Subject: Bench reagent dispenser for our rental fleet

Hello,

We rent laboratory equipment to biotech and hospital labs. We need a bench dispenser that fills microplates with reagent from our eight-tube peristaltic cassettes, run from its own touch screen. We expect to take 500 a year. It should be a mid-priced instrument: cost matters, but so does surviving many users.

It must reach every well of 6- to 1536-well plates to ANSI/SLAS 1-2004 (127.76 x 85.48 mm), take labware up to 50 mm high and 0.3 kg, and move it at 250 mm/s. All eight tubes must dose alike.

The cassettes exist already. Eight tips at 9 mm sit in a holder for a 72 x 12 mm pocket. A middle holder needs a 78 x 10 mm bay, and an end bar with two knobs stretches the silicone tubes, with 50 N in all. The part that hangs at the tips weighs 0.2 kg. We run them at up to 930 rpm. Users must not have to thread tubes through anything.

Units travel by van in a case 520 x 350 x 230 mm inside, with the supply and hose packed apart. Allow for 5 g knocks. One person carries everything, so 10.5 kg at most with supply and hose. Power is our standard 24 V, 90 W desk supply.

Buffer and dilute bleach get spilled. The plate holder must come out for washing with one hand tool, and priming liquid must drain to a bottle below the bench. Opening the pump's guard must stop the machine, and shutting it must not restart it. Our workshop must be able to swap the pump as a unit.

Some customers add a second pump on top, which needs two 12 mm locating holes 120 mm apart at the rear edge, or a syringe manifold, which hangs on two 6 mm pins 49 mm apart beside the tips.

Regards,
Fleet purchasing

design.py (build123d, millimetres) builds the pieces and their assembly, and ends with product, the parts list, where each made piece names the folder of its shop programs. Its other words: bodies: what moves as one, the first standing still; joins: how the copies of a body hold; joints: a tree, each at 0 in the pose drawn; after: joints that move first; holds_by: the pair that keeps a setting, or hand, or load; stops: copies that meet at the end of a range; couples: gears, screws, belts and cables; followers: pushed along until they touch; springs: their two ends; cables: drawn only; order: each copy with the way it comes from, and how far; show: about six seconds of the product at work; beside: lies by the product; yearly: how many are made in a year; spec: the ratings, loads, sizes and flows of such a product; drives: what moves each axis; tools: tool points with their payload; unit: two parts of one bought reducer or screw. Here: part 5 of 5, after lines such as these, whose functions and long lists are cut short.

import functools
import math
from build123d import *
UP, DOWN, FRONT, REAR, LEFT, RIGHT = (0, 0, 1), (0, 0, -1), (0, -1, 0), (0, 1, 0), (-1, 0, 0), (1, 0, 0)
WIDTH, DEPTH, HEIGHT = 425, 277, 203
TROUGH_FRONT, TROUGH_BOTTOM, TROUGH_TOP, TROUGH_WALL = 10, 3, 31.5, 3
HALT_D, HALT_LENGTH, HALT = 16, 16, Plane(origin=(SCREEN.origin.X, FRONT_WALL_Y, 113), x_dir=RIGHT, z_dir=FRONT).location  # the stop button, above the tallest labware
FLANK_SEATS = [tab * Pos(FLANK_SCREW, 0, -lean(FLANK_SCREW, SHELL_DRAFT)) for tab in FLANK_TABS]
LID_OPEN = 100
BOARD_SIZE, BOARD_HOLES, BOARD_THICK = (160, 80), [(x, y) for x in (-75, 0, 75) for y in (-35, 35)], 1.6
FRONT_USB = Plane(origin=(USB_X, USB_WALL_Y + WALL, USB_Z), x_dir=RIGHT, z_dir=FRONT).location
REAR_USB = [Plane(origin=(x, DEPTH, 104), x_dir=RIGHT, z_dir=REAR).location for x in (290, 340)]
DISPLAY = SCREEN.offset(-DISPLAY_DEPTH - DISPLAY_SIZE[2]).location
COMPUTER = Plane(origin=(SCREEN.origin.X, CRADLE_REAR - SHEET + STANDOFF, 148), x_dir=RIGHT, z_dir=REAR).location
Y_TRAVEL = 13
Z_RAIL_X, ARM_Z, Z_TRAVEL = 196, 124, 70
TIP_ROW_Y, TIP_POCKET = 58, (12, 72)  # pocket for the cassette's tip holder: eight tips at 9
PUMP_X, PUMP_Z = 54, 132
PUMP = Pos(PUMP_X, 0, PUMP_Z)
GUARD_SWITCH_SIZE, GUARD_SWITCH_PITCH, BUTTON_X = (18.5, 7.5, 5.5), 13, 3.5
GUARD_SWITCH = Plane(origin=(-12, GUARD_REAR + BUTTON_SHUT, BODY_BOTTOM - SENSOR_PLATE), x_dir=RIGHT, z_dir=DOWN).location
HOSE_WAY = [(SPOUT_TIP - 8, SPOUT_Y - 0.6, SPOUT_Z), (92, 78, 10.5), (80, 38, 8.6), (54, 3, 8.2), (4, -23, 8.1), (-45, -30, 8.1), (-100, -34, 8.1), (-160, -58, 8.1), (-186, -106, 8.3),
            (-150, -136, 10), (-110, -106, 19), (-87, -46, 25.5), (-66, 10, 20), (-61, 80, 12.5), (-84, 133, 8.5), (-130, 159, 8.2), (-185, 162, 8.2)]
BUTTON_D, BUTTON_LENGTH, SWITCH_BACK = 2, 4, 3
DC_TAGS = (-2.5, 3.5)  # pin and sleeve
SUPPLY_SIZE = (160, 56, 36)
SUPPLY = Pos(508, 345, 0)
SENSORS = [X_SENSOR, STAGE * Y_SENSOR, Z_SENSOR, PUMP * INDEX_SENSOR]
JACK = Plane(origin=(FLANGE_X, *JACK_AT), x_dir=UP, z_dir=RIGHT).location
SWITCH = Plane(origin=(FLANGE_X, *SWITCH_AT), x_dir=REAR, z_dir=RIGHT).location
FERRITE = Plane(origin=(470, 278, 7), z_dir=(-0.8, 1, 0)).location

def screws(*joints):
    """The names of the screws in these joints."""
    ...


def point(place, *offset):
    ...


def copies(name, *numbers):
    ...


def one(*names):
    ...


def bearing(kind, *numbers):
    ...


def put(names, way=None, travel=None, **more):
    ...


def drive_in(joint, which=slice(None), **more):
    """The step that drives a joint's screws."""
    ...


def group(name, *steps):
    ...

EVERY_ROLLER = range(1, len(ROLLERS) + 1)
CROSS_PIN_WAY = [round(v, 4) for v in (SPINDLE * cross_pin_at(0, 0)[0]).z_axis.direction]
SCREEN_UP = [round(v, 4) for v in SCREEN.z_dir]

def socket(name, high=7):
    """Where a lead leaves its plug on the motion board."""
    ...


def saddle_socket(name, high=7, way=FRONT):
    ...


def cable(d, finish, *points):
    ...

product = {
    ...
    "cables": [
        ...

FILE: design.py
        cable(2, "grey rubber", ["saddle", point(SENSORS[1], 4.4, -3.1, 5), RIGHT], ["saddle", (293, 225.3, 66)], ["saddle", (296.5, 230.5, 74)], ["saddle", (300, 240, 74)], ["saddle", (308, 251.5, 73)],
              ["saddle", (319.5, 253.3, 74)], saddle_socket("sensor")),
        cable(2, "grey rubber", socket("x sensor"), (232.5, 258.5, 154.5), (250, 252, 146), ((261.5, 240.7, 131), DOWN), (263, 242, 113), (276, 244, 94), ((315, 244, 88.7), RIGHT), (352, 243, 89), (368, 231, 84),
              (370, 227, 68), (370, 229, 48), (365, 234.5, 35.5), ["chassis", point(SENSORS[0], 4.4, -3.1, 4), LEFT]),
        cable(2, "grey rubber", socket("z sensor"), (218, 260, 158), (240, 261, 158), (257, 250, 150), ((264.5, 240.7, 131), DOWN), (266.5, 240.5, 118), (274, 235.5, 109.5), (273, 220, 107), (256, 186, 111), ((252, 152, 112), FRONT),
              (247.5, 142.5, 121), (241, 146.5, 142), (241, 146.5, 164.5), (232, 146.5, 168), ["chassis", point(SENSORS[2], 4.4, 3.1, 5.5), DOWN]),
        cable(1.6, "grey rubber", socket("index"), (112, 261, 151), (88, 256, 140), (75, 243, 120), (71, 225, 102), (68, 200, 90), (60, 174, 85), ((58.5, 154, 84), FRONT), (60.5, 144, 90.5), ((64, 133, 99.5), FRONT),
              ((64, 126.5, 106), UP), ((64, 126.5, 109), UP), ["chassis", point(SENSORS[3], 4.4, -3.1, 5.5), LEFT]),
        cable(1.6, "grey rubber", socket("guard"), (98, 257.5, 156.5), (80, 252, 147), (69, 240, 122), (66, 224, 103), (63.5, 198, 90), (55.5, 174, 85), ((53.5, 154, 84), FRONT), (49, 142, 90), (43.5, 134, 101.5),
              ["chassis", point(PUMP * GUARD_SWITCH, 0, -SWITCH_BACK, GUARD_SWITCH_SIZE[2] / 2), FRONT]),
        cable(1.6, "grey rubber", socket("stop"), (246, 258, 140), (260, 254.5, 138.5), (274, 246, 136), (281, 226, 133), (283, 190, 131), (284, 162, 130), (288, 149, 129), (301, 143.5, 126), (320, 144, 120),
              (338, 145.5, 114.5), ["chassis", point(HALT, 0, 0, -HALT_LENGTH), FRONT]),
        cable(1.8, "red plastic", ["chassis", point(JACK, DC_TAGS[0], 0, -18), LEFT], (399, 245, 101), ["chassis", point(SWITCH, -2, 0, -17), RIGHT]),
        cable(1.8, "red plastic", ["chassis", point(SWITCH, 2, 0, -17), LEFT], (401, 254, 96), (408, 264, 109), (405.5, 270.5, 121.5), ((392, 271, 123.5), LEFT), (300, 273, 124.5), (205.5, 272.5, 127.5), (190, 266, 136),
              (203.5, 256.5, 138.5), (230.5, 263.5, 122.5), socket("plus")[:2] + [FRONT]),
        cable(1.8, "black plastic", ["chassis", point(JACK, DC_TAGS[1], 0, -18), LEFT], (401, 251, 120), (407.5, 264.5, 127), (403.5, 271.5, 127), ((392, 272, 126.5), LEFT), (300, 273, 127), (206.5, 273.5, 132), (184, 266.5, 138),
              (198.5, 255, 128.5), (230, 259, 124), socket("minus")[:2] + [FRONT]),
        cable(3, "grey rubber", socket("computer"), (242, 264, 108), (268, 260, 126.5), (295.5, 257, 146), (314, 262.5, 161), ["chassis", point(COMPUTER, -28, -17, BOARD_THICK + 7), FRONT]),
        cable(0.3, "white plastic", ["chassis", point(COMPUTER, 0, 20, BOARD_THICK + 1), DOWN], ((348, 237, 119), FRONT), (348, 205, 135), ["chassis", point(DISPLAY, 0, 0, 0), SCREEN_UP]),
        cable(3, "black rubber", ["chassis", point(FRONT_USB, 0, 0, -24), REAR], (261, 274, 184), (297, 265.5, 185), (330, 266, 171), ["chassis", point(COMPUTER, -8, -18, BOARD_THICK + 7), FRONT]),
        cable(3, "black rubber", ["chassis", point(REAR_USB[0], 0, 0, -24), FRONT], (290, 240.5, 114), (290.5, 243, 140), (290, 244.5, 169.5), (290, 257, 175.5), (290, 268, 165.5), (293, 267.5, 143), (310, 267, 134), (335, 267, 146),
              (353, 263.5, 161), ["chassis", point(COMPUTER, 9, -18, BOARD_THICK + 7), FRONT]),
        cable(3, "black rubber", ["chassis", point(REAR_USB[1], 0, 0, -24), FRONT], (348, 241.5, 105.5), (371, 241, 112.5), (388, 249, 115), (387, 262, 114), (370.5, 267, 113), (346.5, 261.5, 120), (341.5, 260, 135.5), (356, 262.5, 148.5),
              (370.5, 263, 160.5), ["chassis", point(COMPUTER, 26, -18, BOARD_THICK + 7), FRONT]),
        cable(4, "black rubber", ["chassis", point(JACK, 0, 0, 37), RIGHT], (482.5, 248, 94.5), (483, 254, 42), (482, 265, 13.5), ["chassis", point(FERRITE, 0, 0, 0), (-0.8, 1, 0)], ["chassis", point(FERRITE, 0, 0, 26), (-0.8, 1, 0)],
              (428, 310, 3), (393.5, 320, 4.5), (393, 338.5, 14), ["chassis", point(SUPPLY, -SUPPLY_SIZE[0] / 2 - 14, 0, 18), RIGHT]),
        cable(6.5, "black rubber", *[["chassis", point(SUPPLY, SUPPLY_SIZE[0] / 2 + x, 0, 18), RIGHT] for x in (15, 45)], (690, 347, 12), ((760, 350, 3.3), RIGHT)),
    ],
    "order": [
        put("Base-1"),
        put(copies("Rubber foot", 1, 2, 3, 4), DOWN, 10), drive_in("feet"),
        put(one("Left mat", "Right mat"), UP, 10),
        put("Trough-1", DOWN, 35), drive_in("trough"),
        put("Drain hose-1", in_place="threaded"),  # through the arch in the base and onto the spout
        put(copies("Rail pin", 1, 2), UP, 10), put(one("X rail", "X carriage"), UP, 20), drive_in("x rail", slice(9)), drive_in("x rail", slice(9, 12), aside={"X carriage-1": [-60, 0, 0]}),
        put(copies("Rubber foot", 5, 6), UP, 20), drive_in("buffers"),
        put("Belt-1", in_place="wound"),  # laid slack on the base; both pulleys are lowered into its loop
        group("x drive", put("X motor bracket-1"), put(one("X motor", "X motor shaft"), UP, 30), drive_in("x motor"), put("Belt pulley-1", DOWN, 25), drive_in("x pulley")),
        put("@x drive", UP, 20), drive_in("x bracket"),
        group("saddle", put("Saddle-1"), put(one("Small bush", "Large bush"), FRONT, 12), put(["Small bush-2", "Large bush-2"], REAR, 12),
              put(copies("Dowel", 11, 12), REAR, 12)),  # all is pressed in before the saddle meets its ball carriage
        put("@saddle", UP, 25), drive_in("saddle"),
        put("Belt clamp-1", path=[[0, 3, 0], [0, 0, 25]]), drive_in("belt clamp"),
        group("y drive", put("Y motor plate-1"), put(one("Y motor", "Y lead screw", "Y lead nut"), REAR, 48), drive_in("y motor"), put("Optical switch-2", FRONT, 15), drive_in("y sensor"),
              put("Nut block-1", FRONT, 25), drive_in("y nut")),
        put("@y drive", path=[[0, 5, 0], [0, 0, 40]]), drive_in("y plate"),
        put("Optical switch-1", RIGHT, 15), drive_in("x sensor"),
        put(copies("Spacer", 1, 2, 3), REAR, 8), put("Saddle board-1", REAR, 8), drive_in("saddle board"), put("Flat cable clip-2", REAR, 8), drive_in("saddle clip"),
        put("Link-1", FRONT, 100), drive_in("nut block"),
        put(copies("Side frame", 1, 2), UP, 75), drive_in("frame feet"),
        group("idler", put("Idler block-1"), put("Washer M4-1", DOWN, 10), put("Idler pulley-1", DOWN, 15), put("Idler axle-1", DOWN, 22)),
        put("@idler", UP, 20), drive_in("idler jack"), drive_in("idler block"),  # the jack screw tensions the belt, then the block is clamped
        group("z drive", put("Z motor shelf-1"), put(one("Z motor", "Z lead screw"), UP, 100), drive_in("z motor"), put("Nut arm-1", DOWN, 90), put("Z lead nut-1", DOWN, 90), drive_in("z nut")),
        group("slider", put("Z slider-1"), put(copies("Dowel", 9, 10), FRONT, 10)),  # pressed in before the slider meets its ball carriage
        group("bulkhead", put("Bulkhead-1"), put(copies("Large grommet", 1, 2) + copies("Rail pin", 3, 4), FRONT, 14), put(copies("Dowel", 7, 8), REAR, 10),
              put("@z drive", REAR, 25), drive_in("z shelf"), put("Z flag pin-1", UP, 40), put("Optical switch-3", UP, 20), drive_in("z sensor"),
              put(one("Z rail", "Z carriage"), FRONT, 15), drive_in("z rail", slice(4)), drive_in("z rail", slice(4, 6), aside={"Z carriage-1": [0, 0, -40]}),
              put("@slider", FRONT, 15), drive_in("slider"), drive_in("nut arm"), put("Opening pin-1", FRONT, 10)),
        put("@bulkhead", UP, 80), drive_in("bulkhead leg"), drive_in("frame fronts"),
        put(copies("Tie rod", 1, 2, 3, 4), REAR, 20), drive_in("tray rods"),
        group("tray", put("Board tray-1"), put(copies("Standoff", *range(1, 7)), FRONT, 10), put("Cable clip-2", REAR, 15), put("Cable clip-3", UP, 15),
              put(screws("tray clips")[0], FRONT, 9), put(screws("tray clips")[1], DOWN, 9), put("Nut M3-4", REAR, 8), put("Nut M3-5", UP, 8),
              put("Flat cable clip-1", FRONT, 8), drive_in("loop clip"), put(copies("Nut M3", 6, 7), FRONT, 8)),
        put("@tray", REAR, 45), drive_in("tray"),
        put("Motion board-1", REAR, 35), drive_in("board"),  # its sockets face the open rear, where the leads are plugged in
        group("screen", put("Display cradle-1"), put(copies("Standoff", 7, 8, 9, 10), FRONT, 10), put("Touch screen-1", SCREEN_UP, 15), drive_in("display"), put("Screen gasket-1", SCREEN_UP, 10),
              put(copies("Tie rod", 5, 6), DOWN, 15), drive_in("cradle"), put("Computer-1", REAR, 15), drive_in("computer")),
        put("@screen", UP, 60), drive_in("cradle rods"),
        group("housing", put("Housing-1"), put("USB host socket-1", REAR, 45), drive_in("front usb"), put("Tube hook-1", LEFT, 10), drive_in("hook"), put(copies("Nut M3", 1, 2), RIGHT, 8),
              put("Stop button-1", FRONT, 20), put("Stop button nut-1", REAR, 30)),
        put("@housing", path=[[0, 0, 15], [0, -300, 0]]), drive_in("housing"), drive_in("housing bay"),
        put("Slot cover-1", FRONT, 45), drive_in("slot cover"),
        put("Dispense arm-1", FRONT, 30), drive_in("arm"),
        group("tip bracket", put("Tip bracket-1"), put(one("Plunger body", "Plunger ball"), FRONT, 12), put(["Plunger body-2", "Plunger ball-2"], REAR, 15)),
        put("@tip bracket", LEFT, 20), put(copies("Manifold pin", 1, 2), RIGHT, 13), drive_in("tip bracket"),
        group("carrier", put("Carrier-1"), put("Insert-1", LEFT, 8), put(one("Left rod", "Right rod"), REAR, 92), put(copies("Thumb screw", 1, 2), FRONT, 10), put("Thumb screw-3", LEFT, 10),
              put("Plate lever-1", UP, 12), put("Lever axle-1", UP, 16), put("Lever spring-1", UP, 10)),
        put("@carrier", FRONT, 100), drive_in("link"),
        *[group(f"roller {k}", put(f"Roller-{k}"), put(bearing("Middle", k), FRONT, 42), put(bearing("End", k), FRONT, 6), put(bearing("End", k + 4), REAR, 6)) for k in EVERY_ROLLER],
        group("rotor", put("Rotor shaft-1"), put("Middle disc-1", FRONT, 65), put(copies("Cross pin", 1, 2), CROSS_PIN_WAY, 15), put("Rotor disc-2", REAR, 50), *[put(f"@roller {k}", FRONT, 100) for k in EVERY_ROLLER],
              put("Rotor disc-1", FRONT, 25), drive_in("middle disc"), put("Rotor sleeve-1", FRONT, 20), put("Rotor sleeve-2", REAR, 45)),
        group("pump front", put("Pump frame-1"), put(copies("Dowel", 5, 6), LEFT, 10), put("Pump nose-1", LEFT, 30), put(copies("Lock washer", 1, 2), LEFT, 30), drive_in("nose"), drive_in("nose face"), put("Catch magnet-1", LEFT, 6),
              put("Latch-1", RIGHT, 15), put("Lever axle-2", RIGHT, 16), put("Latch spring-1", DOWN, 10)),
        group("sensor plate", put("Sensor plate-1"), put("Small grommet-1", UP, 8), put("Optical switch-4", UP, 15), drive_in("index sensor"),
              put(one("Guard switch", "Guard switch button"), DOWN, 10), drive_in("guard switch")),
        group("guard", put("Rotor guard-1"), put("Catch magnet-2", REAR, 12)),
        group("pump", put("Pump body-1"), put(copies("Dowel", 1, 2), REAR, 10), put([*copies("Dowel", 3, 4), "Stop pin-1"], FRONT, 16), put(bearing("Main", 2), REAR, 45),
              put("@rotor", FRONT, 40), put("Index wheel-1", REAR, 45), drive_in("index wheel"), put("Coupling-1", REAR, 30), drive_in("coupling", slice(1)),
              put("Tensioner-1", path=[[0, -3, 0], [80, 0, 0]]), put("@pump front", FRONT, 120), drive_in("bridge"),
              put("Wave washer-1", FRONT, 10), put(bearing("Main", 1), FRONT, 10), put("Washer M4-2", FRONT, 8), drive_in("rotor end"),
              put("Pump plate-1", REAR, 12), drive_in("pump body"), put(one("Pump motor", "Pump motor shaft"), REAR, 25), drive_in("pump motor"), drive_in("coupling", slice(1, 2)),
              put("@sensor plate", DOWN, 15), drive_in("sensor plate")),
        put("@pump", FRONT, 100), drive_in("pump plate"),
        put("@guard", FRONT, 135), put("Guard pin-1", UP, 32), drive_in("guard pin"),
        group("lid", put("Hinge bar-1"), put("Lid-1", UP, 30), put("Hinge pin-1", LEFT, 36), put("Hinge pin-2", RIGHT, 36), put(screws("hinge pins"), path=[[0, -12, 0], [0, 0, -30]])),
        put("@lid", turn={"at": [PUMP_X, 160, 174], "axis": LEFT, "angle": 11}, path=[[0, -20, 3.3], [0, 0, 40]]), drive_in("hinge bar"),  # tilted, the bar passes over the guard's rim and into the housing
        group("rear panel", put("Rear panel-1"), put(copies("Clinch nut", 1, 2), RIGHT, 6), put(copies("Clinch nut", 3, 4), LEFT, 6),
              put(["USB host socket-2", "USB device socket-1"], FRONT, 30), drive_in("rear usb"), put("Cable clip-1", FRONT, 15), drive_in("panel clip"), put("Nut M3-3", FRONT, 8),
              put(one("DC socket", "Power switch"), RIGHT, 22), put("DC socket nut-1", LEFT, 20)),
        put("@rear panel", REAR, 60), drive_in("rear panel"), *[drive_in("flanks", slice(k, k + 1)) for k in range(len(FLANK_SEATS))],
        put("Power supply-1", UP, 40), put("Mains plug-1", RIGHT, 15), put("Ferrite sleeve-1", UP, 20), put("DC plug-1", RIGHT, 12),
        put("Transport pin-1", UP, 50),  # it lies beside the machine in use
    ],
    "beside": one("Power supply", "Mains plug", "Ferrite sleeve", "Transport pin"),
    "show": [
        {"move": {"lid": LID_OPEN}, "seconds": 0.8},
        {"move": {"arm z": -Z_TRAVEL}, "seconds": 0.7},
        {"move": {"rotor": 720}, "seconds": 0.7, "steady": True},
        {"move": {"arm z": 0}, "seconds": 0.5},
        {"move": {"carrier x": -105, "carrier y": 6}, "seconds": 0.7},
        {"move": {"arm z": -42}, "seconds": 0.4},
        {"move": {"carrier x": -204, "rotor": 2880}, "seconds": 1.6, "steady": True},
        {"move": {"arm z": 0, "carrier y": Y_TRAVEL}, "seconds": 0.4},
        {"move": {"carrier x": -105, "carrier y": 0}, "seconds": 0.4},
        {"move": {"carrier x": 0, "lid": 0}, "seconds": 0.8},
    ],
    "spec": {
        "size": [None, None, HEIGHT],
        "grams": 9400,
        "volts": 24,
        "watts": 90,
        "flows": [{"of": "water", "bar": 0, "in": [Z_RAIL_X - TIP_POCKET[0] / 2, TIP_ROW_Y, TROUGH_TOP - 4], "out": [HOSE_WAY[-1][0] + 3, HOSE_WAY[-1][1] + 0.6, HOSE_WAY[-1][2]], "bore": 6}],
    },
}
